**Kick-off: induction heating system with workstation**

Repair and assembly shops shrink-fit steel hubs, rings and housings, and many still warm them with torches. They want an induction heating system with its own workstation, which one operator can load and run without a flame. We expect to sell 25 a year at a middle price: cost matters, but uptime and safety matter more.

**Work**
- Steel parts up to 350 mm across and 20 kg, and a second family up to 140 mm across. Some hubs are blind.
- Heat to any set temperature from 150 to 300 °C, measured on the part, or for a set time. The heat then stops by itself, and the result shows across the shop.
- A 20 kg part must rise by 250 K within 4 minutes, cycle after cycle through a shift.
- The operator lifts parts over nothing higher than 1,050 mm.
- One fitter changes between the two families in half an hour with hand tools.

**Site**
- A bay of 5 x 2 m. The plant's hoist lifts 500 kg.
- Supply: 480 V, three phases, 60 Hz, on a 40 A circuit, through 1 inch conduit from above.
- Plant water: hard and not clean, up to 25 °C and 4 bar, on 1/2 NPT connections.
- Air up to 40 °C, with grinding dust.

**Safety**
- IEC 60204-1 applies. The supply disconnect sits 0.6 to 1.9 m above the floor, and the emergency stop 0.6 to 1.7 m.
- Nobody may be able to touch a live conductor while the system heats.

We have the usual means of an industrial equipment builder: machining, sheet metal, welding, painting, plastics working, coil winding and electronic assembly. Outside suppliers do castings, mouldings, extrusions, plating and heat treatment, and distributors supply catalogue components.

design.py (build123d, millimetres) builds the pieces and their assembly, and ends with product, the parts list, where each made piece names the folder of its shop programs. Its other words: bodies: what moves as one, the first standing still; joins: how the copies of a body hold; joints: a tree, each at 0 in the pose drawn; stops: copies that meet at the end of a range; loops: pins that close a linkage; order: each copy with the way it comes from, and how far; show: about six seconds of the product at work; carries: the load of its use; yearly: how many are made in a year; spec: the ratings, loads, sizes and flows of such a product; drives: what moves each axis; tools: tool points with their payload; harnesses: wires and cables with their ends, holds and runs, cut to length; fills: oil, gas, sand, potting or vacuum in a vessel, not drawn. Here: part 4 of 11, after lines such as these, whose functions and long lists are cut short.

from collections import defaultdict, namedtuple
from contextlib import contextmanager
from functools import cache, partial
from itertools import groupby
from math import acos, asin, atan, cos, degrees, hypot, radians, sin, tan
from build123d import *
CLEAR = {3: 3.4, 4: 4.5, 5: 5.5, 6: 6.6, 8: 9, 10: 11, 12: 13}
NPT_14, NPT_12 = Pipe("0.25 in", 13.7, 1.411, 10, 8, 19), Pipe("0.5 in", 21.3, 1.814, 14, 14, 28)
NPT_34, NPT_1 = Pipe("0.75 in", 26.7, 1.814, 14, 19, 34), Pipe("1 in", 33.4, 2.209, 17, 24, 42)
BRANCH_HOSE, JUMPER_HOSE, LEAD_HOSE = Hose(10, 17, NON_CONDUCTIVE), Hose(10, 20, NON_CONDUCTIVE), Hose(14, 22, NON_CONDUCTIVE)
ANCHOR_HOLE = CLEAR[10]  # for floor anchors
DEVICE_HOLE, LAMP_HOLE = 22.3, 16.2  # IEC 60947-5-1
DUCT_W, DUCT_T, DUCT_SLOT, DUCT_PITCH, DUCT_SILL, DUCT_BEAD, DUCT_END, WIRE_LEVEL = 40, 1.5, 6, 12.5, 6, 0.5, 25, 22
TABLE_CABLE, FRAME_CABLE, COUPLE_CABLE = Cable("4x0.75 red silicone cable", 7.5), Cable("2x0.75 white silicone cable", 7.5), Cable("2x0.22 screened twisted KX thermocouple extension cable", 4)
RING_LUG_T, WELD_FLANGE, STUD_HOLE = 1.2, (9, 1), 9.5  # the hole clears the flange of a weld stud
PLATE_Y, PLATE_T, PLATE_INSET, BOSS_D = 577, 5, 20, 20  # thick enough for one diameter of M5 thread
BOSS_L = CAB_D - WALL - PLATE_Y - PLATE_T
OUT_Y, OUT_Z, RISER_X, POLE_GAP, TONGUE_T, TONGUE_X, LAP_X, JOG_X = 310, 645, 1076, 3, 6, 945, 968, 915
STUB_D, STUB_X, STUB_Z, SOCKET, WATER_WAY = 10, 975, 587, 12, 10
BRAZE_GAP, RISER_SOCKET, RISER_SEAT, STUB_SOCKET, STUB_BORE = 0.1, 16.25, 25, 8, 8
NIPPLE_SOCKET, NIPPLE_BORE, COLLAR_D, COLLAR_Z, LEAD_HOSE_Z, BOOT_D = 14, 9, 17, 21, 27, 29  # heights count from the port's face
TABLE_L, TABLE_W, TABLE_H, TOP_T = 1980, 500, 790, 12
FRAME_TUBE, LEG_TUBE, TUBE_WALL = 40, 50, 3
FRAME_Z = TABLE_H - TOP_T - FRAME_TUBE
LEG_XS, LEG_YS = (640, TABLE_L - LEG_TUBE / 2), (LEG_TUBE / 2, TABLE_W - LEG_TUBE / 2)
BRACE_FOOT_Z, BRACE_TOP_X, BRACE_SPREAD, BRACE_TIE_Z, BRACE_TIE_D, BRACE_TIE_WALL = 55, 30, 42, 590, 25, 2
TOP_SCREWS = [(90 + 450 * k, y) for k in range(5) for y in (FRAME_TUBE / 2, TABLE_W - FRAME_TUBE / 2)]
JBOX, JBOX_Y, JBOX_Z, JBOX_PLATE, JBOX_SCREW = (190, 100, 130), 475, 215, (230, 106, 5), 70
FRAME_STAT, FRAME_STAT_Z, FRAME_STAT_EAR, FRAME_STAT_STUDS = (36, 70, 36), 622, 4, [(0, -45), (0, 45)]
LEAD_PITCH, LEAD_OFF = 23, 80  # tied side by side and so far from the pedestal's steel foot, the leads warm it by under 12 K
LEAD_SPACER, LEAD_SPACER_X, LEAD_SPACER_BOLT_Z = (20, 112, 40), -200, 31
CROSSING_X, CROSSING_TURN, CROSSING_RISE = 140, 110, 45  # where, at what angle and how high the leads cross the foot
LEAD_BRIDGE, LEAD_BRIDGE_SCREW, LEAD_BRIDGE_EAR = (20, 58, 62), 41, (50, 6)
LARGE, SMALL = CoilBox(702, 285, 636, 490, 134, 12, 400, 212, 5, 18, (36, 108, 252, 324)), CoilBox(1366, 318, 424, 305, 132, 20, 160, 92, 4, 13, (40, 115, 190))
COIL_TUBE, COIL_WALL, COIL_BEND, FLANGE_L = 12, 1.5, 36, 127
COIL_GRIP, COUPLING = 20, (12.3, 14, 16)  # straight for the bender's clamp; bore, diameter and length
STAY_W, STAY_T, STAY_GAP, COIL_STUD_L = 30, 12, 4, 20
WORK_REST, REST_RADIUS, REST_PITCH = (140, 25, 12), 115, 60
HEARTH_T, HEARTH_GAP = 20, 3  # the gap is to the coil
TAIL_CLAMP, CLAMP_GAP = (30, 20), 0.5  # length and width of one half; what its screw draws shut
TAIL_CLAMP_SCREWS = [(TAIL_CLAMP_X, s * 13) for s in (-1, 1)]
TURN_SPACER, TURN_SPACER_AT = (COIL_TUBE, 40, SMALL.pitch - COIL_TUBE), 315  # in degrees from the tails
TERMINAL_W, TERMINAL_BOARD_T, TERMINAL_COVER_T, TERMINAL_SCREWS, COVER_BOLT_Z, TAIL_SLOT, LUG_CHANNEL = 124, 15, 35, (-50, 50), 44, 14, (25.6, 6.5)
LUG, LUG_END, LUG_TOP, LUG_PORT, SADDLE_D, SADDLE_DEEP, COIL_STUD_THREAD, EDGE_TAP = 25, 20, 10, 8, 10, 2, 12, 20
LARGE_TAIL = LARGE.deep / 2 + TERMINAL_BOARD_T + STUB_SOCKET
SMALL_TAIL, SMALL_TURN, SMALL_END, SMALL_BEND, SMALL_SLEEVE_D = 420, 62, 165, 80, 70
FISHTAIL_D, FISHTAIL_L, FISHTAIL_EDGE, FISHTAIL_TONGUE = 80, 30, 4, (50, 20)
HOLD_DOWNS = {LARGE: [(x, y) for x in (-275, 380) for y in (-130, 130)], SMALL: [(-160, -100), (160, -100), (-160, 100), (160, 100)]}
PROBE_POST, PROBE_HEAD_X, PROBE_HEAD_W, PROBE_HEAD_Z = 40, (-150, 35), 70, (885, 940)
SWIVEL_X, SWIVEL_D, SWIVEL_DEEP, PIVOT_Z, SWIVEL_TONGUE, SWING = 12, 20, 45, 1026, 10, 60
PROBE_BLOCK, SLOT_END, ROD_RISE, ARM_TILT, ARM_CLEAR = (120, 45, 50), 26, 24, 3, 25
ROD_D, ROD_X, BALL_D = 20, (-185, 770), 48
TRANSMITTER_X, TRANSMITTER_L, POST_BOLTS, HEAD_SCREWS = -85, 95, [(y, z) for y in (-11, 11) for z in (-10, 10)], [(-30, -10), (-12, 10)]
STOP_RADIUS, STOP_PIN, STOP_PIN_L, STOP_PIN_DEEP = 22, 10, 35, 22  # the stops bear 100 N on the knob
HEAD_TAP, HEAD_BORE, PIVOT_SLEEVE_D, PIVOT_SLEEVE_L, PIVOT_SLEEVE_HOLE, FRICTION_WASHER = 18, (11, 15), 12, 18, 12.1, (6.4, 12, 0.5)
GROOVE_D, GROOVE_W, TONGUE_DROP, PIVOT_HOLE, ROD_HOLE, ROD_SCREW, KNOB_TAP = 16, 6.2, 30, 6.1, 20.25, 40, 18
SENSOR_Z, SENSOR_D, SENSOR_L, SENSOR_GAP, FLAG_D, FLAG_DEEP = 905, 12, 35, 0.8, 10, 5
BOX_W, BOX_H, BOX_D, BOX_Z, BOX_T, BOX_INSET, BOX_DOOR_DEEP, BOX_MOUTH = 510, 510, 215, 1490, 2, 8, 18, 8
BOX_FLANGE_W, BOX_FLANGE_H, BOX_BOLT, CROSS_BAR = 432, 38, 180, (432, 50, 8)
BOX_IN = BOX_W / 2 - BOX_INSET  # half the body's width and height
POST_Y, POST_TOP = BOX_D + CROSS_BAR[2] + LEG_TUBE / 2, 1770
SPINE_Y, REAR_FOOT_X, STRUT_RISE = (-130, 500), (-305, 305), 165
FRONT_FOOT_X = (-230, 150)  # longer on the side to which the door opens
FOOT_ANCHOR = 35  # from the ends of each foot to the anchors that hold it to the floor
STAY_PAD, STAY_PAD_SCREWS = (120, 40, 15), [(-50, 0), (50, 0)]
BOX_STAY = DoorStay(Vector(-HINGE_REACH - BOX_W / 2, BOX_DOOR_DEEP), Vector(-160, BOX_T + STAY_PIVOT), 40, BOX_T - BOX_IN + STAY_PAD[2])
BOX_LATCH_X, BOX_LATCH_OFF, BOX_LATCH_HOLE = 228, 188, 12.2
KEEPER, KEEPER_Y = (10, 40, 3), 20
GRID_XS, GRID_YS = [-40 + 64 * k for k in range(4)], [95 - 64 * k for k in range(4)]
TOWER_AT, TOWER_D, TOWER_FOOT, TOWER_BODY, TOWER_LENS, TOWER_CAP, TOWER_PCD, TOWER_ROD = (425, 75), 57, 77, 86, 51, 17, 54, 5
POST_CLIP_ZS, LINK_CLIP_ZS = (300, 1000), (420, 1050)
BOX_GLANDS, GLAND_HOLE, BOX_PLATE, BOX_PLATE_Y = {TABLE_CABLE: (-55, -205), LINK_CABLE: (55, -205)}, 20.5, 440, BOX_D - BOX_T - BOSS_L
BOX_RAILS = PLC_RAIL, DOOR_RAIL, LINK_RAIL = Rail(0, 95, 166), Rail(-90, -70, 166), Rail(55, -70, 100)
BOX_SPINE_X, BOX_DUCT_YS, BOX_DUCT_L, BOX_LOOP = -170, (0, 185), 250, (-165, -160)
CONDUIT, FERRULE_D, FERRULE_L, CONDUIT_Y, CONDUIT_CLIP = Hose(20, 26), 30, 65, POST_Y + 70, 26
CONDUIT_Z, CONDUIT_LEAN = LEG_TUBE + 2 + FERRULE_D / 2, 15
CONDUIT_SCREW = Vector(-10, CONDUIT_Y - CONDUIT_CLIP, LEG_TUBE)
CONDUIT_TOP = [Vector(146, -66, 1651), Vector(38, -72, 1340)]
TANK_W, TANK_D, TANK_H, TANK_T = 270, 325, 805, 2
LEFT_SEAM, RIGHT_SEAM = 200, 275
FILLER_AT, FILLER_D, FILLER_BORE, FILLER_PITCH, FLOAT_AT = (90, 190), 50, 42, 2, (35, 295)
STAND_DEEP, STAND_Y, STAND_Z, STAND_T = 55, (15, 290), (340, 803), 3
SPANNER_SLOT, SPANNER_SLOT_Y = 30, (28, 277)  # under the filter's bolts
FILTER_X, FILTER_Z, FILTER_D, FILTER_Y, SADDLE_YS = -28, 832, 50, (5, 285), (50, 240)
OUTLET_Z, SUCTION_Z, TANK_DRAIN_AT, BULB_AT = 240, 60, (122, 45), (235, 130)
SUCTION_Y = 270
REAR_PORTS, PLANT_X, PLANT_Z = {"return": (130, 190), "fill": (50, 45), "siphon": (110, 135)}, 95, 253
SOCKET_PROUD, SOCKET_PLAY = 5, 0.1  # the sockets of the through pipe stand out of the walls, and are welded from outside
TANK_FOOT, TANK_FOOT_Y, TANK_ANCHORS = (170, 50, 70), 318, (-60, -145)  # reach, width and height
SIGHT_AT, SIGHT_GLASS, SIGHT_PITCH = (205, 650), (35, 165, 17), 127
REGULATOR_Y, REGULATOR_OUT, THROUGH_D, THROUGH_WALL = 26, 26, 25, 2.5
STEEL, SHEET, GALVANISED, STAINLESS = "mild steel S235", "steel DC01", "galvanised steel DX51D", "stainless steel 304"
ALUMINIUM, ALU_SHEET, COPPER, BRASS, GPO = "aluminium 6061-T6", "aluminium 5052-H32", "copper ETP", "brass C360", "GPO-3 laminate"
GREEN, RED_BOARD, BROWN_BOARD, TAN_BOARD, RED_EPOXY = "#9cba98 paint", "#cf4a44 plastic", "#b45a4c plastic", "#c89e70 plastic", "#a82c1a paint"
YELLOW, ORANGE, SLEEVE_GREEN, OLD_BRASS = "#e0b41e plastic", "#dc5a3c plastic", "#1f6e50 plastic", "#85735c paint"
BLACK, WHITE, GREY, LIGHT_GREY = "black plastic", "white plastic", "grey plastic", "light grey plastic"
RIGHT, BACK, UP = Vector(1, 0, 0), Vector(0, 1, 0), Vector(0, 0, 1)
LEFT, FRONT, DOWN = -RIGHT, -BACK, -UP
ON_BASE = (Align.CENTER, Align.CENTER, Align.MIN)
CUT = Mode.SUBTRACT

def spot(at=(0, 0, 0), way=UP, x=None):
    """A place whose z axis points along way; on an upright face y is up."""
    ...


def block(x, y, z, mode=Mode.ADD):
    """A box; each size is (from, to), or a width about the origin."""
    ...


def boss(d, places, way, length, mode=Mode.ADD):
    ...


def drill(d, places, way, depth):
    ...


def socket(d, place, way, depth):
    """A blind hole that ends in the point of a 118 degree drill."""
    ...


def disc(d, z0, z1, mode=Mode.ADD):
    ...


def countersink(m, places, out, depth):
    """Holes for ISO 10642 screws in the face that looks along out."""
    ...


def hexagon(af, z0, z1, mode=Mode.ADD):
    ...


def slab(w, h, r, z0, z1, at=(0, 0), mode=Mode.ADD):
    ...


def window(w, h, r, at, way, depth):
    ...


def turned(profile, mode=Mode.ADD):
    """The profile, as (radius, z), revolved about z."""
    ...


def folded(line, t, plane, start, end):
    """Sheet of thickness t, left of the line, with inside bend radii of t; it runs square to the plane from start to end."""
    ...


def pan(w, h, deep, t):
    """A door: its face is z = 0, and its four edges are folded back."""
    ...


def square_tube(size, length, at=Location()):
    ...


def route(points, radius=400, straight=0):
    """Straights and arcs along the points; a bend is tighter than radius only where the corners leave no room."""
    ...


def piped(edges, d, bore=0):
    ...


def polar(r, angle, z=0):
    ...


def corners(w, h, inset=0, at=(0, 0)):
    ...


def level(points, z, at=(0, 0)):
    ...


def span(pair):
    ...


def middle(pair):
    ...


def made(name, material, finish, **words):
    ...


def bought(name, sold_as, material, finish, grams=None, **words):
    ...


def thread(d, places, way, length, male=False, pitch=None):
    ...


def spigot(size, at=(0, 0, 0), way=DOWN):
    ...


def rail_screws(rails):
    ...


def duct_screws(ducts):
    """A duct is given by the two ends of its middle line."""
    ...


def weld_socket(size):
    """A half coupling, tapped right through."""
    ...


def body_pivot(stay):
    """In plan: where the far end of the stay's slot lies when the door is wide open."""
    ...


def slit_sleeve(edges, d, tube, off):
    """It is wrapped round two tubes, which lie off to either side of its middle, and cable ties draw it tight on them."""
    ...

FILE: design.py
@made("Top cross rail", ALUMINIUM, GREEN)
def make_top_cross_rail():
    half = TABLE_W / 2 - FRAME_TUBE
    with BuildPart() as rail:  # the probe's post can stand at either end
        square_tube(FRAME_TUBE, 2 * half)
        drill(CLEAR[6], [(-FRAME_TUBE / 2, up, half + y) for y, up in POST_BOLTS], RIGHT, FRAME_TUBE)
        drill(5, [(0, -FRAME_TUBE / 2, half)], BACK, TUBE_WALL)  # for a cable clip
    return rail.part


@made("Cleat boss", ALUMINIUM, GREEN)
def make_cleat_boss():
    with BuildPart() as cleat_boss:
        disc(BOSS_D, 0, BOSS_L)
        disc(8, 0, BOSS_L, CUT)
    return cleat_boss.part


BRACE_FOOT = Vector(LEG_XS[0] - LEG_TUBE / 2, LEG_YS[0] - TABLE_W / 2, BRACE_FOOT_Z)  # y from the table's middle
BRACE_TOP = Vector(BRACE_TOP_X, -BRACE_SPREAD, FRAME_Z)
BRACE_WAY = (BRACE_TOP - BRACE_FOOT).normalized()


@made("Front brace", ALUMINIUM, GREEN)
def make_front_brace():
    with BuildPart() as brace:
        square_tube(FRAME_TUBE, (BRACE_TOP - BRACE_FOOT).length + 2 * FRAME_TUBE, spot(BRACE_FOOT - BRACE_WAY * FRAME_TUBE, BRACE_WAY))
        split(bisect_by=Plane(BRACE_FOOT, z_dir=LEFT))
        split(bisect_by=Plane(BRACE_TOP, z_dir=DOWN))
    return brace.part


@made("Rear brace", ALUMINIUM, GREEN)
def make_rear_brace():
    other = mirror(make_front_brace(), Plane.XZ)
    with BuildPart() as brace:
        add(other)
    return brace.part


TIE_ON_BRACE, BRACE_INWARD = BRACE_FOOT + BRACE_WAY * ((BRACE_TIE_Z - BRACE_FOOT_Z) / BRACE_WAY.Z), BRACE_WAY.cross(UP).normalized()


@made("Brace tie", ALUMINIUM, "black paint")
def make_brace_tie():
    on_axis, inward = TIE_ON_BRACE, BRACE_INWARD
    face = on_axis + inward * (FRAME_TUBE / 2)
    with BuildPart() as tie:
        boss(BRACE_TIE_D, [on_axis], BACK, -2 * on_axis.Y)
        drill(BRACE_TIE_D - 2 * BRACE_TIE_WALL, [on_axis], BACK, -2 * on_axis.Y)
        for s in (-1, 1):
            split(bisect_by=Plane((face.X, s * face.Y, face.Z), z_dir=(inward.X, s * inward.Y, 0)))
    return tie.part


@made("Rail end cap", ALUMINIUM, "grey paint")
def make_rail_end_cap():
    with BuildPart() as cap:
        slab(FRAME_TUBE, FRAME_TUBE, 1.5 * TUBE_WALL, 0, 2)
    return cap.part


@made("Table top", GPO, BROWN_BOARD)
def make_table_top():
    with BuildPart() as top:
        block((0, TABLE_L), (0, TABLE_W), (-TOP_T, 0))
        countersink(5, level(TOP_SCREWS, 0), UP, TOP_T)
        drill(5, [p for box, holes in HOLD_DOWNS.items() for p in level(holes, 0, box)], DOWN, TOP_T)
    return top.part


@made("Junction plate", ALUMINIUM, "grey paint")
def make_junction_plate():
    with BuildPart() as plate:
        slab(*JBOX_PLATE[:2], 4, 0, JBOX_PLATE[2])
        drill(5, [(s * JBOX_SCREW, 0, 0) for s in (-1, 1)], UP, JBOX_PLATE[2])
    return plate.part


JUNCTION, JBOX_GLAND_Z, JBOX_STRIP = "steel junction box 190 x 100 x 130 with screwed lid and terminal strip", 30, (30, 60)
JBOX_GLANDS = {"probe": (-1, 0), "sensor": (1, 18), "link": (1, -18)}  # the end, and the height off the middle


@bought("Junction box", JUNCTION, "steel", "#85827f paint", 1300, threads=thread(4, level(corners(*JBOX[:2], 8), JBOX[2]), DOWN, 12))
def make_junction_box():
    w, h, deep = JBOX
    with BuildPart() as box:
        slab(w, h, 5, 0, deep)
        slab(w - 3, h - 3, 3.5, 1.5, deep, mode=CUT)
        boss(14, level(corners(w, h, 8), deep), DOWN, 14)
        block(*JBOX_STRIP, (1.5, JBOX_GLAND_Z + 8))
        drill(4, level(corners(w, h, 8), deep), DOWN, 12)
        drill(CLEAR[5], [(s * JBOX_SCREW, 0, 0) for s in (-1, 1)], UP, 1.5)
        for s, y in JBOX_GLANDS.values():
            drill(GLAND_HOLE, [(s * w / 2, y, JBOX_GLAND_Z)], LEFT * s, 1.5)
    return box.part


@bought("Junction lid", JUNCTION, "steel", "#85827f paint", 280)
def make_junction_lid():
    with BuildPart() as lid:
        slab(*JBOX[:2], 5, 0, 2)
        drill(CLEAR[4], level(corners(*JBOX[:2], 8), 0), UP, 2)
    return lid.part


@bought("Frame thermostat", "surface thermostat in a housing, opens at 70 C, 24 V", "PA6-GF30", BLACK, 90)
def make_frame_thermostat():
    wide, high, deep = FRAME_STAT
    with BuildPart() as thermostat:  # stops the heat if hot work or the coil's stray field warms the frame
        slab(wide, high, 4, 0, deep)
        slab(16, high + 36, 5, 0, FRAME_STAT_EAR)
        drill(CLEAR[6], level(FRAME_STAT_STUDS, 0), UP, FRAME_STAT_EAR)
        drill(STUD_HOLE, level(FRAME_STAT_STUDS, 0), UP, WELD_FLANGE[1] + 0.2)
        drill(FRAME_CABLE.d, [(0, high / 2, 2 * deep / 3)], FRONT, 6)
    return thermostat.part


CLEAT_OUT, CLEAT_PITCH = 20, 36  # DIN 3015-3, group 3


@bought("Lead cleat", "twin hose clamp 22 mm, polypropylene", "PP", BLACK)
def make_lead_cleat():
    with BuildPart() as cleat:
        block(30, 2 * CLEAT_PITCH - 4, (0, 2 * CLEAT_OUT - 4))
        drill(LEAD_HOSE.d, [(-15, s * CLEAT_PITCH / 2, CLEAT_OUT) for s in (-1, 1)], RIGHT, 30)
        disc(CLEAR[8], 0, 2 * CLEAT_OUT, CUT)
    return cleat.part


# ================================================================ coils and their boxes: the origin is on the table, under the coil's axis
def tail_side(box):
    """How far each tail lies beside the coil's middle plane."""
    return LUG if box is LARGE else 0


def coil_gap(box):
    """Half the angle that the winding leaves between its two tails."""
    reach = box.radius + COIL_BEND
    return degrees(asin((COIL_BEND + tail_side(box)) / hypot(reach, COIL_GRIP)) + atan(COIL_GRIP / reach))


def coil_height(box, angle):
    """Height of the tube's centre, so many degrees round from the tails."""
    return box.high / 2 + box.pitch * (angle / 360 - box.turns / 2)


def coil_knee(box, s):
    """The lower (-1) or upper (1) end of the winding, and the corner where its tail turns outward, toward +x."""
    gap = coil_gap(box)
    end, way = polar(box.radius, -s * gap, coil_height(box, 180 * box.turns * (1 + s) - s * gap)), polar(1, s * (90 - gap))
    return end, end + way * ((-s * tail_side(box) - end.Y) / way.Y)

def coil_path(box):
    """From the lower tail's end through the helix; the small coil goes on to its upper tail, the large one ends half way."""
    def tail(s):
        end, knee = coil_knee(box, s)
        straight = knee + RIGHT * COIL_BEND
        return route([end, knee, straight], COIL_BEND) + route([straight, *([(LARGE_TAIL, knee.Y, knee.Z)] if box is LARGE else small_tail(knee.Z))], SMALL_BEND)

    low, high = coil_knee(box, -1)[0].Z, box.high / 2 if box is LARGE else coil_knee(box, 1)[0].Z
    helix, count = Edge.make_helix(box.pitch, high - low, box.radius, (0, 0, low)).rotate(Axis.Z, coil_gap(box)), 2 * box.turns
    return [e.reversed() for e in tail(-1)[::-1]] + [helix.trim(k / count, (k + 1) / count) for k in range(count)] + ([] if box is LARGE else tail(1))


def small_tail(z, length=SMALL_END):
    return [Vector(SMALL_TAIL, 0, z), Vector(SMALL_TAIL, 0, z) + polar(length, SMALL_TURN)]


@made("Large coil half", COPPER, RED_EPOXY)
def make_large_coil_half():
    with BuildPart() as winding:  # the coil takes more than one length of tube: two halves are brazed together
        piped(coil_path(LARGE), COIL_TUBE, COIL_TUBE - 2 * COIL_WALL)
    return winding.part


@made("Small coil", COPPER, RED_EPOXY)
def make_small_coil():
    with BuildPart() as winding:
        piped(coil_path(SMALL), COIL_TUBE, COIL_TUBE - 2 * COIL_WALL)
    return winding.part


@made("Coil stud", BRASS, "brass", threads=thread(4, [(0, 0, COIL_STUD_L)], DOWN, COIL_STUD_THREAD, True))
def make_coil_stud():
    with BuildPart() as stud:  # its saddle is brazed to the tube
        turned([(0, -SADDLE_DEEP), (SADDLE_D / 2, -SADDLE_DEEP), (SADDLE_D / 2, STAY_GAP), (2, STAY_GAP), (2, COIL_STUD_L - 0.5), (1.5, COIL_STUD_L), (0, COIL_STUD_L)])
        drill(COIL_TUBE + 2 * BRAZE_GAP, [(-SADDLE_D, 0, -COIL_TUBE / 2)], RIGHT, 2 * SADDLE_D)
    return stud.part


LOW_TAIL, HIGH_TAIL = (coil_knee(LARGE, s)[1] for s in (-1, 1))
NIPPLE_Z = LOW_TAIL.Z - LUG  # both nipples hang at this height, where a spanner has room under the cover


def coil_lug(drop):
    block((-STUB_SOCKET, LUG_END), LUG, (-drop, LUG_TOP))
    socket(COIL_TUBE + BRAZE_GAP, LEFT * STUB_SOCKET, RIGHT, STUB_SOCKET)
    drill(NPT_14.bore, [(0, 0, 0)], RIGHT, LUG_PORT)
    drill(WATER_WAY, [(LUG_PORT, 0, -drop)], UP, drop + 5)
    socket(NIPPLE_SOCKET, (LUG_PORT, 0, -drop), UP, STUB_SOCKET)


@made("Coil lug", COPPER, RED_EPOXY)
def make_coil_lug():
    with BuildPart() as lug:
        coil_lug(LOW_TAIL.Z - NIPPLE_Z)
    return lug.part


@made("Long coil lug", COPPER, RED_EPOXY)
def make_long_coil_lug():
    with BuildPart() as lug:
        coil_lug(HIGH_TAIL.Z - NIPPLE_Z)
    return lug.part


TERMINAL_HOLES = [(TERMINAL_BOARD_T, y, z) for y in TERMINAL_SCREWS for z in (LARGE.board / 2, LARGE.high - LARGE.board / 2)]
COVER_BOLTS = [(0, y, COVER_BOLT_Z) for y in TERMINAL_SCREWS]
COVER_X = LARGE.deep / 2 + TERMINAL_BOARD_T + CLAMP_GAP
CHANNEL_DEEP = LARGE_TAIL + LUG_END - COVER_X


def terminal_slab(thick, hole):
    block((0, thick), TERMINAL_W, (NIPPLE_Z, LARGE.high))
    drill(hole, COVER_BOLTS, RIGHT, thick)


def lug_channels():
    """Width, height, corner and middle of each; they are open below."""
    wide, corner = LUG_CHANNEL
    heights = (NIPPLE_Z - corner - 1, HIGH_TAIL.Z + LUG_TOP + corner)
    return [(wide, span(heights), corner, (0, tail.Y, middle(heights))) for tail in (LOW_TAIL, HIGH_TAIL)]


@made("Terminal board", GPO, RED_BOARD)
def make_terminal_board():
    with BuildPart() as board:  # it slides over the tails from the side, and carries the lugs
        terminal_slab(TERMINAL_BOARD_T, 8)
        countersink(5, TERMINAL_HOLES, RIGHT, TERMINAL_BOARD_T)
        for tail in (LOW_TAIL, HIGH_TAIL):
            block((0, TERMINAL_BOARD_T), (tail.Y, TERMINAL_W), (tail.Z - TAIL_SLOT / 2, tail.Z + TAIL_SLOT / 2), CUT)
            drill(TAIL_SLOT, [(0, tail.Y, tail.Z)], RIGHT, TERMINAL_BOARD_T)
    return board.part


@made("Terminal cover", GPO, RED_BOARD)
def make_terminal_cover():
    with BuildPart() as cover:  # it shuts the lugs in and clamps them to the board, so that no lead or spanner loads the tube
        terminal_slab(TERMINAL_COVER_T, CLEAR[8])
        for channel in lug_channels():
            window(*channel, RIGHT, CHANNEL_DEEP)
    return cover.part


TAIL_OFF = coil_knee(SMALL, 1)[1].Z - SMALL.high / 2  # from the small coil's middle up or down to its tails


@made("Tail clamp", GPO, RED_BOARD)
def make_tail_clamp():
    long, wide = TAIL_CLAMP
    with BuildPart() as half:  # two squeeze the tails, and take the fishtail's weight off the turns
        block(long, (CLAMP_GAP, wide), (SMALL.board, SMALL.high - SMALL.board))
        drill(COIL_TUBE, [(-long / 2, 0, SMALL.high / 2 + s * TAIL_OFF) for s in (-1, 1)], RIGHT, long)
        drill(CLEAR[8], [(0, 0, SMALL.high / 2)], BACK, wide)
        drill(5, [(0, TAIL_CLAMP_SCREWS[1][1], SMALL.board)], UP, EDGE_TAP)
    return half.part


@made("Turn spacer", "G10 laminate", RED_EPOXY)
def make_turn_spacer():
    with BuildPart() as spacer:  # glued between the bare turns, and dipped with the coil
        Box(*TURN_SPACER)
    return spacer.part


@made("Fishtail", COPPER, "#70402e paint")
def make_fishtail():
    with BuildPart() as half:  # one pole of the small coil, which stands unplugged; to use it, the leads leave their cleats, and their nuts go on its nipples
        disc(FISHTAIL_D, -SOCKET, FISHTAIL_L - SOCKET)
        chamfer(half.edges().filter_by(GeomType.CIRCLE), FISHTAIL_EDGE)
        block(FISHTAIL_D, (-FISHTAIL_D, POLE_GAP / 2), 2 * FISHTAIL_L, CUT)
        block(FISHTAIL_TONGUE[0], (POLE_GAP / 2, POLE_GAP / 2 + TONGUE_T), (0, FISHTAIL_L - SOCKET + FISHTAIL_TONGUE[1]))
        drill(COIL_TUBE + BRAZE_GAP, [(0, TAIL_OFF, 0)], DOWN, SOCKET)
        drill(NPT_14.bore, [(0, TAIL_OFF, 0)], UP, FISHTAIL_L)
        drill(NIPPLE_SOCKET, [(0, TAIL_OFF, FISHTAIL_L - SOCKET)], DOWN, STUB_SOCKET)
    return half.part


@made("Fishtail insulator", "G10 laminate", WHITE)
def make_fishtail_insulator():
    with BuildPart() as sheet:
        block(FISHTAIL_D - 10, POLE_GAP, (-SOCKET, FISHTAIL_L - SOCKET + FISHTAIL_TONGUE[1]))
    return sheet.part


def sleeve_route():
    return route([(SMALL.long / 2 + 1, 0, SMALL.high / 2), *small_tail(SMALL.high / 2, SMALL_END - SOCKET - 1)], SMALL_BEND)


@bought("Coil sleeve", "slit silicone sleeve 62 x 70", "silicone", SLEEVE_GREEN)
def make_coil_sleeve():
    with BuildPart() as sleeve:
        slit_sleeve(sleeve_route(), SMALL_SLEEVE_D, COIL_TUBE, DOWN * TAIL_OFF)
    return sleeve.part


def stay(box):
    block((0, STAY_T), STAY_W, (box.board, box.high - box.board))
    window(CLEAR[4], box.turns * box.pitch + 4, 2, (0, 0, box.high / 2), RIGHT, STAY_T)


@made("Large coil stay", GPO, RED_BOARD)
def make_large_coil_stay():
    with BuildPart() as post:
        stay(LARGE)
    return post.part


@made("Small coil stay", GPO, RED_BOARD)
def make_small_coil_stay():
    with BuildPart() as post:
        stay(SMALL)
    return post.part


def hearth(box):
    """It fills the coil, and holds the floor, which bears 160 C, under 145 C beneath work of 300 C."""
    disc(2 * (box.radius - HEARTH_GAP) - COIL_TUBE, 0, HEARTH_T)


@made("Large hearth", "ceramic fibre board", "#d8c8a4 plastic")
def make_large_hearth():
    with BuildPart() as board:
        hearth(LARGE)
    return board.part


@made("Small hearth", "ceramic fibre board", "#d8c8a4 plastic")
def make_small_hearth():
    with BuildPart() as board:
        hearth(SMALL)
    return board.part


@made("Work rest", "ceramic C410", "#d8c8a4 plastic")
def make_work_rest():
    with BuildPart() as rest:  # cordierite takes the wear of the work, and spreads its weight on the hearth
        Box(*WORK_REST, align=ON_BASE)
        chamfer(rest.edges().filter_by(Axis.X), 1.5)
    return rest.part


def edge_screws(box):
    count = 4 if box is LARGE else 2
    return [(box.deep - 70) * (k / (count - 1) - 0.5) for k in range(count)]


def inner_board(box):
    """A board between the two sides, tapped in both edges."""
    half = box.long / 2 - box.board
    block(2 * half, box.deep, (0, box.board))
    for s in (-1, 1):
        drill(5, [(s * half, y, box.board / 2) for y in edge_screws(box)], LEFT * s, EDGE_TAP)


TERMINAL_TAPS = [(x, LARGE.deep / 2, LARGE.board / 2) for x in TERMINAL_SCREWS]


@made("Large box floor", GPO, RED_BOARD)
def make_large_box_floor():
    with BuildPart() as floor:
        block((-LARGE.long / 2, LARGE.long / 2 + FLANGE_L), LARGE.deep, (0, LARGE.board))
        countersink(5, [(s * (LARGE.long - LARGE.board) / 2, y, 0) for s in (-1, 1) for y in edge_screws(LARGE)], DOWN, LARGE.board)
        countersink(5, level(HOLD_DOWNS[LARGE], LARGE.board), UP, LARGE.board)
        drill(5, TERMINAL_TAPS, FRONT, EDGE_TAP)
    return floor.part


@made("Large box top", GPO, RED_BOARD)
def make_large_box_top():
    with BuildPart() as top:
        inner_board(LARGE)
        Hole(LARGE.hole / 2)
        drill(5, TERMINAL_TAPS, FRONT, EDGE_TAP)
    return top.part


@made("Large box side", GPO, RED_BOARD)
@made("Large box tan side", GPO, TAN_BOARD)
def make_large_box_side():
    with BuildPart() as side:
        block(LARGE.board, LARGE.deep, (LARGE.board, LARGE.high))
        countersink(5, [(LARGE.board / 2, y, LARGE.high - LARGE.board / 2) for y in edge_screws(LARGE)], RIGHT, LARGE.board)
        drill(5, [(0, y, LARGE.board) for y in edge_screws(LARGE)], UP, EDGE_TAP)
    return side.part


@made("Small box floor", GPO, "#c4625c plastic")
def make_small_box_floor():
    with BuildPart() as floor:
        inner_board(SMALL)
        countersink(5, level(HOLD_DOWNS[SMALL], SMALL.board), UP, SMALL.board)
        countersink(5, level(TAIL_CLAMP_SCREWS, 0), DOWN, SMALL.board)
    return floor.part


@made("Small box top", GPO, "#c4625c plastic")
def make_small_box_top():
    with BuildPart() as top:
        inner_board(SMALL)
        Hole(SMALL.hole / 2)
    return top.part


SMALL_SIDE_SCREWS = [(y, z) for y in edge_screws(SMALL) for z in (SMALL.board / 2, SMALL.high - SMALL.board / 2)]


def small_side():
    block((-SMALL.board, 0), SMALL.deep, (0, SMALL.high))
    countersink(5, [(0, y, z) for y, z in SMALL_SIDE_SCREWS], RIGHT, SMALL.board)


@made("Small box side", GPO, "#c4625c plastic")
def make_small_box_side():
    with BuildPart() as side:
        small_side()
    return side.part


@made("Small box lead side", GPO, "#c4625c plastic")
def make_small_box_lead_side():
    with BuildPart() as side:
        small_side()
        window(COIL_TUBE + 4, SMALL.high + SMALL_SLEEVE_D, 7, (0, 0, 0), LEFT, SMALL.board)
    return side.part


# ================================================================ probe arm: y = 0 is the table's middle
@made("Probe post", ALUMINIUM, "aluminium")
def make_probe_post():
    with BuildPart() as post:
        block((-PROBE_POST, 0), PROBE_POST, (FRAME_Z, PROBE_HEAD_Z[0]))
        drill(CLEAR[6], [(0, y, FRAME_Z + FRAME_TUBE / 2 + z) for y, z in POST_BOLTS], LEFT, PROBE_POST)
        drill(6, level(HEAD_SCREWS, PROBE_HEAD_Z[0]), DOWN, HEAD_TAP)
    return post.part


STOP_PINS = [Vector(SWIVEL_X, 0, PROBE_HEAD_Z[1]) + polar(STOP_RADIUS, 180 + s * (SWING + degrees(asin(STOP_PIN / STOP_RADIUS)))) for s in (-1, 1)]
GROOVE_Z, FINGER_Z = PROBE_HEAD_Z[1] - SWIVEL_DEEP / 2, PROBE_HEAD_Z[1] + STOP_PIN / 2 + 1.5


@made("Probe head", ALUMINIUM, "#8c8892 paint", threads=thread(SENSOR_D, [(SWIVEL_X, PROBE_HEAD_W / 2, SENSOR_Z)], FRONT, (PROBE_HEAD_W - SWIVEL_D) / 2, pitch=1))
def make_probe_head():
    with BuildPart() as head:
        block(PROBE_HEAD_X, PROBE_HEAD_W, PROBE_HEAD_Z)
        drill(SWIVEL_D, [(SWIVEL_X, 0, PROBE_HEAD_Z[1])], DOWN, SWIVEL_DEEP)
        with Locations(*level(HEAD_SCREWS, PROBE_HEAD_Z[1])):
            CounterBoreHole(CLEAR[6] / 2, HEAD_BORE[0] / 2, HEAD_BORE[1])
        drill(STOP_PIN, STOP_PINS, DOWN, STOP_PIN_DEEP)
        drill(6, [(PROBE_HEAD_X[1], 0, GROOVE_Z)], LEFT, PROBE_HEAD_X[1] - SWIVEL_X)
        drill(SENSOR_D, [(SWIVEL_X, PROBE_HEAD_W / 2, SENSOR_Z)], FRONT, PROBE_HEAD_W / 2)
        drill(12, [(TRANSMITTER_X, 0, PROBE_HEAD_Z[0])], UP, span(PROBE_HEAD_Z))
    return head.part


@made("Swivel shaft", "stainless steel 17-4PH", "stainless")
def make_swivel_shaft():
    r, foot, groove = SWIVEL_D / 2 - 0.025, PROBE_HEAD_Z[1] - SWIVEL_DEEP - PIVOT_Z, GROOVE_Z - PIVOT_Z
    with BuildPart() as shaft:  # from bar that is aged to H1150; the origin is the arm's pivot
        low, high = groove - GROOVE_W / 2, groove + GROOVE_W / 2
        turned([(0, foot), (r - 1, foot), (r, foot + 1), (r, low), (GROOVE_D / 2, low), (GROOVE_D / 2, high), (r, high), (r, SWIVEL_D / 2), (0, SWIVEL_D / 2)])
        for s in (-1, 1):
            block(SWIVEL_D, (s * SWIVEL_TONGUE / 2, s * SWIVEL_D), (-TONGUE_DROP, SWIVEL_D), CUT)
        with BuildSketch(Plane.XZ):  # the rear corner is round, so that the arm lifts; the front one is its rest
            Rectangle(SWIVEL_D, SWIVEL_D, align=(Align.MAX, Align.MIN))
            Circle(SWIVEL_D / 2, mode=CUT)
        extrude(amount=SWIVEL_D, both=True, mode=CUT)
        drill(PIVOT_HOLE, [(0, -SWIVEL_D, 0)], BACK, 2 * SWIVEL_D)
        drill(STOP_PIN, [(-SWIVEL_D, 0, FINGER_Z - PIVOT_Z)], RIGHT, 2 * SWIVEL_D)
        socket(FLAG_D, (0, SWIVEL_D / 2, SENSOR_Z - PIVOT_Z), FRONT, FLAG_DEEP)  # the sensor sees this hole while the arm stands over the coil
    return shaft.part


@made("Arm block", ALUMINIUM, "#5c565c paint")
def make_arm_block():
    long, wide, high = PROBE_BLOCK
    with BuildPart() as arm_block:
        block(long, wide, (-SWIVEL_D / 2, high - SWIVEL_D / 2))
        slab(2 * SLOT_END, SWIVEL_TONGUE + 1.2, 3.5, -SWIVEL_D / 2, SWIVEL_D / 2 + 0.05, mode=CUT)
        drill(ROD_HOLE, [(-long / 2, 0, ROD_RISE)], RIGHT, long)
        drill(PIVOT_HOLE, [(0, -wide / 2, 0)], BACK, wide)
        drill(PIVOT_SLEEVE_HOLE, [(0, -wide / 2, 0)], BACK, wide / 2)
        drill(6, [(x, wide / 2, ROD_RISE) for x in (-ROD_SCREW, ROD_SCREW)], FRONT, wide / 2)
    return arm_block.part


@made("Pivot sleeve", "stainless steel 303", "stainless")
def make_pivot_sleeve():
    with BuildPart() as sleeve:  # it slides in the front cheek, so that the pivot screw squeezes the tongue: 11 N m against the arm's 2.8
        disc(PIVOT_SLEEVE_D, 0, PIVOT_SLEEVE_L)
        Hole(PIVOT_HOLE / 2)
    return sleeve.part


@made("Probe rod", "pultruded GRP", "#c4c0bc plastic")
def make_probe_rod():
    with BuildPart() as rod:
        disc(ROD_D, *ROD_X)
        disc(8, ROD_X[1] - KNOB_TAP, ROD_X[1], CUT)
    return rod.part


@bought("Ball knob", "ball knob 48 with M8 stud", "bakelite", "#a85a50 plastic", 60, threads=thread(8, [(0, 0, 0)], DOWN, 15, True))
def make_ball_knob():
    with BuildPart() as knob:
        with Locations((0, 0, BALL_D / 2)):
            Sphere(BALL_D / 2)
        disc(18, 0, 6)
        disc(8, -15, 0)
    return knob.part


@bought("Probe transmitter", "thermocouple transmitter, type K, 4 to 20 mA, 24 V, M12 nose", "PA6", "#26242e plastic", 140, threads=thread(12, [(0, 0, 0)], DOWN, 14, True))
def make_probe_transmitter():
    with BuildPart() as transmitter:
        turned([(0, -14), (6, -14), (6, 0), (33, 0), (33, 20), (18, 26), (18, TRANSMITTER_L), (0, TRANSMITTER_L)])
    return transmitter.part


@bought("Arm sensor", "inductive sensor M12 x 1, 35 long, two-wire, normally closed, 24 V", "brass", "nickel", 25, threads=thread(SENSOR_D, [(0, 0, 0)], UP, SENSOR_L, True, 1))
def make_arm_sensor():
    with BuildPart() as sensor:
        disc(SENSOR_D, 0, SENSOR_L)
        chamfer(sensor.edges().filter_by(GeomType.CIRCLE), 0.6)
    return sensor.part


THERMOCOUPLE = "contact thermocouple type K with plug and 2.5 m silicone lead"
PLUG_X, HANK_X, TIE_X, PROBE_LEAD_D = 690, 604, 548, 8  # along the rod


@bought("Probe plug", THERMOCOUPLE, "PA6", "#ecc63c plastic", 35)
def make_probe_plug():
    with BuildPart() as plug:
        block((PLUG_X - 35, PLUG_X + 35), (-ROD_D / 2 - 14, -ROD_D / 2), (-8, 26))
        fillet(plug.edges().filter_by(Axis.Y), 8)
    return plug.part


@bought("Probe lead", THERMOCOUPLE, "silicone", "#e8826e plastic", 70)
def make_probe_lead():
    """The spare length hangs over the rod in three turns, and its tip is tied under the rod."""
    start = Vector(PLUG_X + 35, -ROD_D / 2 - 7, 0)
    points = [start, start + RIGHT * 20, (825, -26, -50), (880, -22, -108), (750, -30, -112), (670, -45, -75)]
    for k, (wide, drop) in enumerate(((80, 215), (55, 195), (70, 218))):
        x, top = HANK_X + 36 - 24 * k, (ROD_D + PROBE_LEAD_D) / 2
        points += [(x, -24, top), (x, 24, top), (x + 12, wide, -0.6 * drop), (x + 12, wide / 2, -drop), (x + 2, -wide / 2, -drop), (x - 8, -wide, -0.6 * drop)]
    with BuildPart() as lead:
        piped(route([*points[:-1], (x - 12, -40, -110), (x - 12, 0, -top), (TIE_X + 10, 0, -top), (TIE_X - 10, 0, -top)]), PROBE_LEAD_D)
    return lead.part


# ================================================================ pedestal and control box
@made("Pedestal spine", STEEL, GREEN)
def make_pedestal_spine():
    with BuildPart() as spine:
        square_tube(LEG_TUBE, span(SPINE_Y), spot((0, SPINE_Y[0], 0), BACK))
        drill(5, [CONDUIT_SCREW + DOWN * (LEG_TUBE / 2)], DOWN, TUBE_WALL)
    return spine.part


def anchored_foot(long):
    square_tube(LEG_TUBE, long)
    drill(ANCHOR_HOLE, [(0, -LEG_TUBE / 2, z) for z in (FOOT_ANCHOR, long - FOOT_ANCHOR)], BACK, LEG_TUBE)


LEAD_LOW = LEAD_HOSE.d / 2 + 1.5  # the leads lie on their ties


@made("Lead spacer", "acetal (POM)", BLACK)
def make_lead_spacer():
    thick, long, high = LEAD_SPACER
    with BuildPart() as spacer:  # it stands over both leads, and keeps them off the foot
        block(thick, (0, long), (0, high))
        window(LEAD_PITCH + LEAD_HOSE.d, 2 * LEAD_LOW + LEAD_HOSE.d, LEAD_HOSE.d / 2, (-thick / 2, LEAD_OFF, 0), RIGHT, thick)
        drill(CLEAR[6], [(0, 0, LEAD_SPACER_BOLT_Z)], BACK, long)
    return spacer.part


@made("Lead bridge", "acetal (POM)", BLACK)
def make_lead_bridge():
    (thick, long, high), (reach, seat) = LEAD_BRIDGE, LEAD_BRIDGE_EAR
    with BuildPart() as bridge:  # it lifts both leads over the foot
        with BuildSketch(Plane.YZ) as outline:
            Polygon((-long / 2, 0), (reach, 0), (reach, seat), (long / 2, seat), (long / 2, high), (-long / 2, high), align=None)
            fillet([v for v in outline.vertices() if v.Y > 0 and v.X < reach], 6)
        extrude(amount=thick / 2, both=True)
        window(LEAD_PITCH + LEAD_HOSE.d + 2, LEAD_HOSE.d + 1, LEAD_HOSE.d / 2, (-thick / 2, 0, CROSSING_RISE), RIGHT, thick)
        drill(CLEAR[6], [(0, LEAD_BRIDGE_SCREW, 0)], UP, seat)
    return bridge.part


@made("Rear foot", STEEL, GREEN)
def make_rear_foot():
    with BuildPart() as foot:
        anchored_foot(span(REAR_FOOT_X))
        drill(6, [(LEG_TUBE / 2, LEAD_SPACER_BOLT_Z - LEG_TUBE / 2, LEAD_SPACER_X - REAR_FOOT_X[0])], LEFT, TUBE_WALL)
        screw = polar(LEAD_BRIDGE_SCREW, CROSSING_TURN + 90)
        drill(6, [(screw.Y, LEG_TUBE / 2, CROSSING_X + screw.X - REAR_FOOT_X[0])], FRONT, TUBE_WALL)
    return foot.part


@made("Front foot", STEEL, GREEN)
def make_front_foot():
    with BuildPart() as foot:
        anchored_foot(span(FRONT_FOOT_X))
    return foot.part


@made("Pedestal post", STEEL, GREEN)
def make_pedestal_post():
    with BuildPart() as post:
        square_tube(LEG_TUBE, POST_TOP - LEG_TUBE)
        drill(5, [(-LEG_TUBE / 2, 0, z - LEG_TUBE) for z in POST_CLIP_ZS], RIGHT, TUBE_WALL)
    return post.part


@made("Pedestal strut", STEEL, GREEN)
def make_pedestal_strut():
    foot, top = Vector(0, STRUT_RISE, 0), Vector(0, 0, STRUT_RISE)
    with BuildPart() as strut:
        square_tube(FRAME_TUBE, 2 * (top - foot).length, spot(foot - (top - foot) / 2, top - foot))
        split(bisect_by=Plane.XY)
        split(bisect_by=Plane.ZX)
    return strut.part


@made("Tube cap", STEEL, GREEN)
def make_tube_cap():
    with BuildPart() as cap:
        slab(LEG_TUBE, LEG_TUBE, 1.5 * TUBE_WALL, 0, 2)
    return cap.part


BOX_BOLT_OFF = BOX_IN + BOX_FLANGE_H / 2  # from the box's middle up or down to its bolts


@made("Cross bar", STEEL, GREEN)
def make_cross_bar():
    with BuildPart() as bar:
        block(CROSS_BAR[0], (BOX_FLANGE_H / 2 - CROSS_BAR[1], BOX_FLANGE_H / 2), (-CROSS_BAR[2], 0))
        drill(8, [(s * BOX_BOLT, 0, 0) for s in (-1, 1)], DOWN, CROSS_BAR[2])
    return bar.part


@made("Box shell", SHEET, GREEN)
def make_box_shell():
    with BuildPart() as shell:
        folded([(BOX_IN, BOX_MOUTH), (BOX_IN, BOX_D), (-BOX_IN, BOX_D), (-BOX_IN, BOX_MOUTH)], BOX_T, Plane.XY, BOX_T - BOX_IN, BOX_IN - BOX_T)
        drill(GLAND_HOLE, [(x, BOX_D, z) for x, z in BOX_GLANDS.values()], FRONT, BOX_T)
    return shell.part


def box_end():
    """Top or bottom of the control box, with its mounting flange; its outer face is z = 0."""
    folded([(BOX_MOUTH, -BOX_T), (BOX_D, -BOX_T), (BOX_D, BOX_FLANGE_H)], BOX_T, Plane.YZ, -BOX_FLANGE_W / 2, BOX_FLANGE_W / 2)
    block(2 * BOX_IN, (BOX_MOUTH, BOX_D - 3 * BOX_T), (-BOX_T, 0))
    for s in (-1, 1):
        block((s * (BOX_FLANGE_W / 2 + BOX_T), s * BOX_IN), (BOX_MOUTH, BOX_D), (-BOX_T, 0))
    drill(CLEAR[8], [(s * BOX_BOLT, BOX_D, BOX_FLANGE_H / 2) for s in (-1, 1)], FRONT, BOX_T)


TOWER_SCREWS = [tuple(polar(TOWER_PCD / 2, a))[:2] for a in (45, 135, 225, 315)]


@made("Box top", SHEET, GREEN)
def make_box_top():
    with BuildPart() as top:
        box_end()
        drill(GLAND_HOLE, level([TOWER_AT], 0, (-BOX_W / 2, 0)), DOWN, BOX_T)
        drill(CLEAR[4], level(TOWER_SCREWS, 0, (TOWER_AT[0] - BOX_W / 2, TOWER_AT[1])), DOWN, BOX_T)
    return top.part


@made("Box bottom", SHEET, GREEN)
def make_box_bottom():
    with BuildPart() as bottom:
        box_end()
        drill(CLEAR[5], level(STAY_PAD_SCREWS, 0, (-body_pivot(BOX_STAY).X, body_pivot(BOX_STAY).Y)), DOWN, BOX_T)
    return bottom.part


BOX_LAMPS = [(GRID_XS[0], GRID_YS[1]), (GRID_XS[0], GRID_YS[2])]
# coil select calls up the time and the temperature for the coil that the leads are on
BOX_DEVICES = [("coil select", "Selector knob", (GRID_XS[1], GRID_YS[1])), ("cycle mode", "Selector knob", (GRID_XS[2], GRID_YS[1])),
               ("control on", "Selector knob", (GRID_XS[3], GRID_YS[0])), ("cycle start", "Green button", (GRID_XS[3], GRID_YS[1])),
               ("cycle stop", "Red button", (GRID_XS[3], GRID_YS[2])), ("emergency stop", "Stop mushroom", (0, GRID_YS[3]))]
BOX_LATCHES = [(BOX_LATCH_X, s * BOX_LATCH_OFF) for s in (1, -1)]


@made("Box door", SHEET, GREEN)
def make_box_door():
    with BuildPart() as door:
        pan(BOX_W, BOX_H, BOX_DOOR_DEEP, BOX_T)
        drill(DEVICE_HOLE, [(*at, 0) for *_, at in BOX_DEVICES], DOWN, BOX_T)
        drill(LAMP_HOLE, level(BOX_LAMPS, 0), DOWN, BOX_T)
        drill(BOX_LATCH_HOLE, level(BOX_LATCHES, 0), DOWN, BOX_T)
    return door.part


@made("Latch keeper", STEEL, GREEN)
def make_latch_keeper():
    with BuildPart() as keeper:
        block((-KEEPER[0], 0), KEEPER[1], (-KEEPER[2], 0))
    return keeper.part


QUARTER_TURN = "miniature quarter-turn latch, slotted, 12 mm"


@bought("Quarter-turn housing", QUARTER_TURN, "zinc", GREEN, 12, threads=thread(12, [(0, 0, 0)], DOWN, 14, True, 1))
def make_quarter_turn_housing():
    with BuildPart() as housing:
        turned([(3.55, -14), (6, -14), (6, 0), (8, 0), (7, 2), (3.55, 2)])
    return housing.part


@bought("Quarter-turn stud", QUARTER_TURN, "steel", "#77786c paint", 8)
def make_quarter_turn_stud():
    with BuildPart() as stud:
        disc(7, -KEEPER_Y - 6, 2)
        disc(11, 2, 4.5)
        block(1.5, 11, (3, 4.5), CUT)
    return stud.part


@bought("Quarter-turn cam", QUARTER_TURN, "steel", "zinc steel")
def make_quarter_turn_cam():
    with BuildPart() as cam:
        with BuildSketch(Plane.YZ.offset(-6)), Locations((0, -KEEPER_Y - 6)):  # its ramps draw the door onto the gasket
            Polygon((-6, 0), (6, 0), (6, 0.5), (1, 3), (-1, 3), (-6, 0.5), align=None)
        extrude(amount=18)
        disc(7, -KEEPER_Y - 6, 0, CUT)
    return cam.part


LAMP_POLES = [(x, 0, -40) for x in (-3, 3)]


@bought("Pilot lamp", "signal lamp 16 mm, LED, 24 V, white", "PC", "#dcdcd4 plastic", 12, threads=thread(16, [(0, 0, 0)], DOWN, 14, True, 1))
def make_pilot_lamp():
    with BuildPart() as lamp:
        turned([(0, -40), (7, -40), (7, -14), (8, -14), (8, 0), (11, 0), (11, 4), (8, 5), (7, 12), (4, 15), (0, 15.5)])
    return lamp.part


BOX_DUCTS = [tuple((BOX_SPINE_X, BOX_DUCT_YS[1] + DUCT_W / 2 - k * BOX_DUCT_L) for k in (1, 0)),
             *(tuple((BOX_SPINE_X + DUCT_W / 2 + k * BOX_DUCT_L, y) for k in (0, 1)) for y in BOX_DUCT_YS)]


@made("Box plate", GALVANISED, "zinc steel")
def make_box_plate():
    with BuildPart() as plate:
        slab(BOX_PLATE, BOX_PLATE, 5, -PLATE_T, 0)
        slab(220, 80, 8, -PLATE_T, 0, at=(0, -BOX_PLATE / 2), mode=CUT)  # room for the glands
        drill(CLEAR[8], level(corners(BOX_PLATE, BOX_PLATE, PLATE_INSET), 0), DOWN, PLATE_T)
        drill(5, level(rail_screws(BOX_RAILS) + duct_screws(BOX_DUCTS), 0), DOWN, PLATE_T)
    return plate.part


TOWER = "light tower 57 mm, 3 segments, LED 24 V"


@bought("Tower foot", TOWER, "PC", "#221e26 plastic", 110, threads=thread(4, level(TOWER_SCREWS, 0), UP, 10))
def make_tower_foot():
    with BuildPart() as foot:
        turned([(4, 0), (35, 0), (35, 14), (24, 24), (24, 48), (TOWER_D / 2 + 1, 56), (TOWER_D / 2 + 1, TOWER_FOOT), (4, TOWER_FOOT)])
        drill(4, level(TOWER_SCREWS, 0), UP, 10)
    return foot.part


@bought("Tower body", TOWER, "PC", "#e8e2dc plastic", TOWER_BODY + TOWER_CAP)
def make_tower_body():
    """A rod up the middle holds the cap down on the lenses."""
    under_cap = TOWER_BODY + 3 * TOWER_LENS
    with BuildPart() as body:
        disc(TOWER_D, 0, TOWER_BODY)
        disc(TOWER_D, under_cap, under_cap + TOWER_CAP)
        chamfer(body.edges().filter_by(GeomType.CIRCLE), 1)
        disc(TOWER_ROD, TOWER_BODY, under_cap)
    return body.part


def make_tower_lens():
    with BuildPart() as lens:
        disc(TOWER_D, 0, TOWER_LENS)
        chamfer(lens.edges().filter_by(GeomType.CIRCLE), 1)
        disc(TOWER_ROD, 0, TOWER_LENS, CUT)
    return lens.part


@bought("Conduit", "liquid-tight flexible conduit 3/4 inch, 1.9 m, with moulded end fittings", "TPE", "#8c8884 plastic")
def make_conduit():
    """It is meant for the plant's remote signals; its loose end is hung up on the box, and is pulled aside to open the door."""
    y, z = CONDUIT_Y, CONDUIT_Z
    edges = route([*CONDUIT_TOP, (20, -66, 760), (-150, 60, 420), (-190, y, 260), (-90, y, z), (LEG_TUBE / 2 + 13, y, z)], straight=FERRULE_L)
    with BuildPart() as conduit:
        piped(edges, CONDUIT.d, CONDUIT.bore)
        for mouth in (spot(edges[0] @ 0, edges[0] % 0), spot(edges[-1] @ 1, -(edges[-1] % 1))):
            with BuildSketch(Plane(mouth).offset(3)):
                RegularPolygon(19, 6, major_radius=False)
                Circle(CONDUIT.d / 2 - 1, mode=CUT)
            extrude(amount=9)
            with BuildSketch(Plane(mouth).offset(12)):
                Circle(FERRULE_D / 2)
                Circle(CONDUIT.d / 2 - 1, mode=CUT)
            extrude(amount=FERRULE_L - 12)
    return conduit.part


# ================================================================ cooling unit
@made("Tank floor", STAINLESS, "stainless")
def make_tank_floor():
    with BuildPart() as floor:
        slab(TANK_W, TANK_D, 2 * TANK_T, 0, TANK_T, at=(TANK_W / 2, TANK_D / 2))
    return floor.part


THROUGH_HOLE, SOCKET_INSIDE = NPT_12.body + 2 + SOCKET_PLAY, NPT_12.grip + 5 - SOCKET_PROUD
SIGHT_BOLTS = [(0, s * SIGHT_PITCH / 2, 0) for s in (-1, 1)]
REAR_SOCKETS = [*REAR_PORTS.values(), *((SIGHT_AT[0], SIGHT_AT[1] + y) for _, y, _ in SIGHT_BOLTS)]


@made("Tank shell", STAINLESS, "stainless")
def make_tank_shell():
    with BuildPart() as shell:
        folded([(0, LEFT_SEAM), (0, 0), (TANK_W, 0), (TANK_W, RIGHT_SEAM)], TANK_T, Plane.XY, TANK_T, TANK_H - TANK_T)
        drill(NPT_12.bore, [(TANK_W, *TANK_DRAIN_AT), (TANK_W, *BULB_AT)], LEFT, TANK_T)
        drill(THROUGH_HOLE, [(TANK_W, REGULATOR_Y, PLANT_Z)], LEFT, TANK_T)
    return shell.part


@made("Tank back", STAINLESS, "stainless")
def make_tank_back():
    with BuildPart() as back:
        folded([(TANK_W, RIGHT_SEAM), (TANK_W, TANK_D), (0, TANK_D), (0, LEFT_SEAM)], TANK_T, Plane.XY, TANK_T, TANK_H - TANK_T)
        drill(NPT_12.bore, [(x, TANK_D, z) for x, z in REAR_SOCKETS], FRONT, TANK_T)
        drill(THROUGH_HOLE, [(PLANT_X, TANK_D, PLANT_Z)], FRONT, TANK_T)
        drill(NPT_34.d + 0.6, [(0, SUCTION_Y, SUCTION_Z)], RIGHT, TANK_T)
    return back.part

@made("Tank top", STAINLESS, "stainless")
def make_tank_top():
    with BuildPart() as top:
        slab(TANK_W, TANK_D, 2 * TANK_T, 0, TANK_T, at=(TANK_W / 2, TANK_D / 2))
        block((-STAND_DEEP, 0), STAND_Y, (0, TANK_T))
        drill(FILLER_BORE, level([FILLER_AT], 0), UP, TANK_T)
        drill(NPT_12.d + 0.7, level([FLOAT_AT], 0), UP, TANK_T)
        drill(CLEAR[5], [(FILTER_X, y, 0) for y in SADDLE_YS], UP, TANK_T)
    return top.part


@made("Tank socket", STAINLESS, "stainless")
def make_tank_socket():
    with BuildPart() as socket:
        weld_socket(NPT_12)
    return socket.part


@made("Suction socket", STAINLESS, "stainless")
def make_suction_socket():
    with BuildPart() as socket:
        weld_socket(NPT_34)
    return socket.part


@made("Filler neck", STAINLESS, "stainless")
def make_filler_neck():
    with BuildPart() as neck:
        disc(FILLER_D, 0, 12)
        chamfer(neck.edges().sort_by(Axis.Z)[-1], 1)
        Hole(FILLER_BORE / 2)
    return neck.part


@bought("Filler cap", "vented filler cap M50 x 2, stainless", STAINLESS, "stainless", 90, threads=thread(FILLER_D, [(0, 0, 4)], UP, 8, pitch=FILLER_PITCH))
def make_filler_cap():
    with BuildPart() as cap:
        turned([(FILLER_D / 2, 4), (30, 4), (30, 13), (28, 15), (1, 15), (1, 12), (FILLER_D / 2, 12)])
    return cap.part


def through_pipe_path():
    return route([(PLANT_X, TANK_D - SOCKET_INSIDE, 0), (PLANT_X, REGULATOR_Y, 0), (TANK_W - SOCKET_INSIDE, REGULATOR_Y, 0)], 2 * THROUGH_D)


@made("Through pipe", STAINLESS, "stainless")
def make_through_pipe():
    with BuildPart() as pipe:  # takes the plant water through the tank to its valve
        piped(through_pipe_path(), THROUGH_D, THROUGH_D - 2 * THROUGH_WALL)
    return pipe.part


@made("Pump stand", STAINLESS, "stainless")
def make_pump_stand():
    with BuildPart() as stand:
        folded([(0, STAND_Y[1]), (-STAND_DEEP, STAND_Y[1]), (-STAND_DEEP, STAND_Y[0]), (0, STAND_Y[0])], STAND_T, Plane.XY, *STAND_Z)
        block((-STAND_DEEP, STAND_T - STAND_DEEP), SPANNER_SLOT_Y, (STAND_Z[1] - SPANNER_SLOT, STAND_Z[1]), CUT)
    return stand.part


@made("Tank foot", STAINLESS, "stainless")
def make_tank_foot():
    reach, wide, high = TANK_FOOT
    with BuildPart() as foot:  # it reaches out under the pump, whose weight would tip the empty tank
        folded([(-wide, 0), (0, 0), (0, high)], STAND_T, Plane.YZ, -reach, 0)
        drill(ANCHOR_HOLE, [(x, -wide / 2, 0) for x in TANK_ANCHORS], UP, STAND_T)
    return foot.part


@made("Hose guard", STAINLESS, "stainless")
def make_hose_guard():
    with BuildPart() as guard:
        with BuildSketch():
            Polygon((0, 10), (0, 135), (-35, 135), (-6, 10), align=None)
        extrude(amount=STAND_T)
    return guard.part


@bought("Float switch", "stem float switch 1/2 NPT, 250 long, 24 V", "PP", WHITE, 60, threads=spigot(NPT_12))
def make_float_switch():
    with BuildPart() as switch:
        hexagon(22, 0, 22)
        disc(NPT_12.d, -NPT_12.grip, 0)
        disc(8, -250, 0)
        disc(13, -240, -205)
    return switch.part
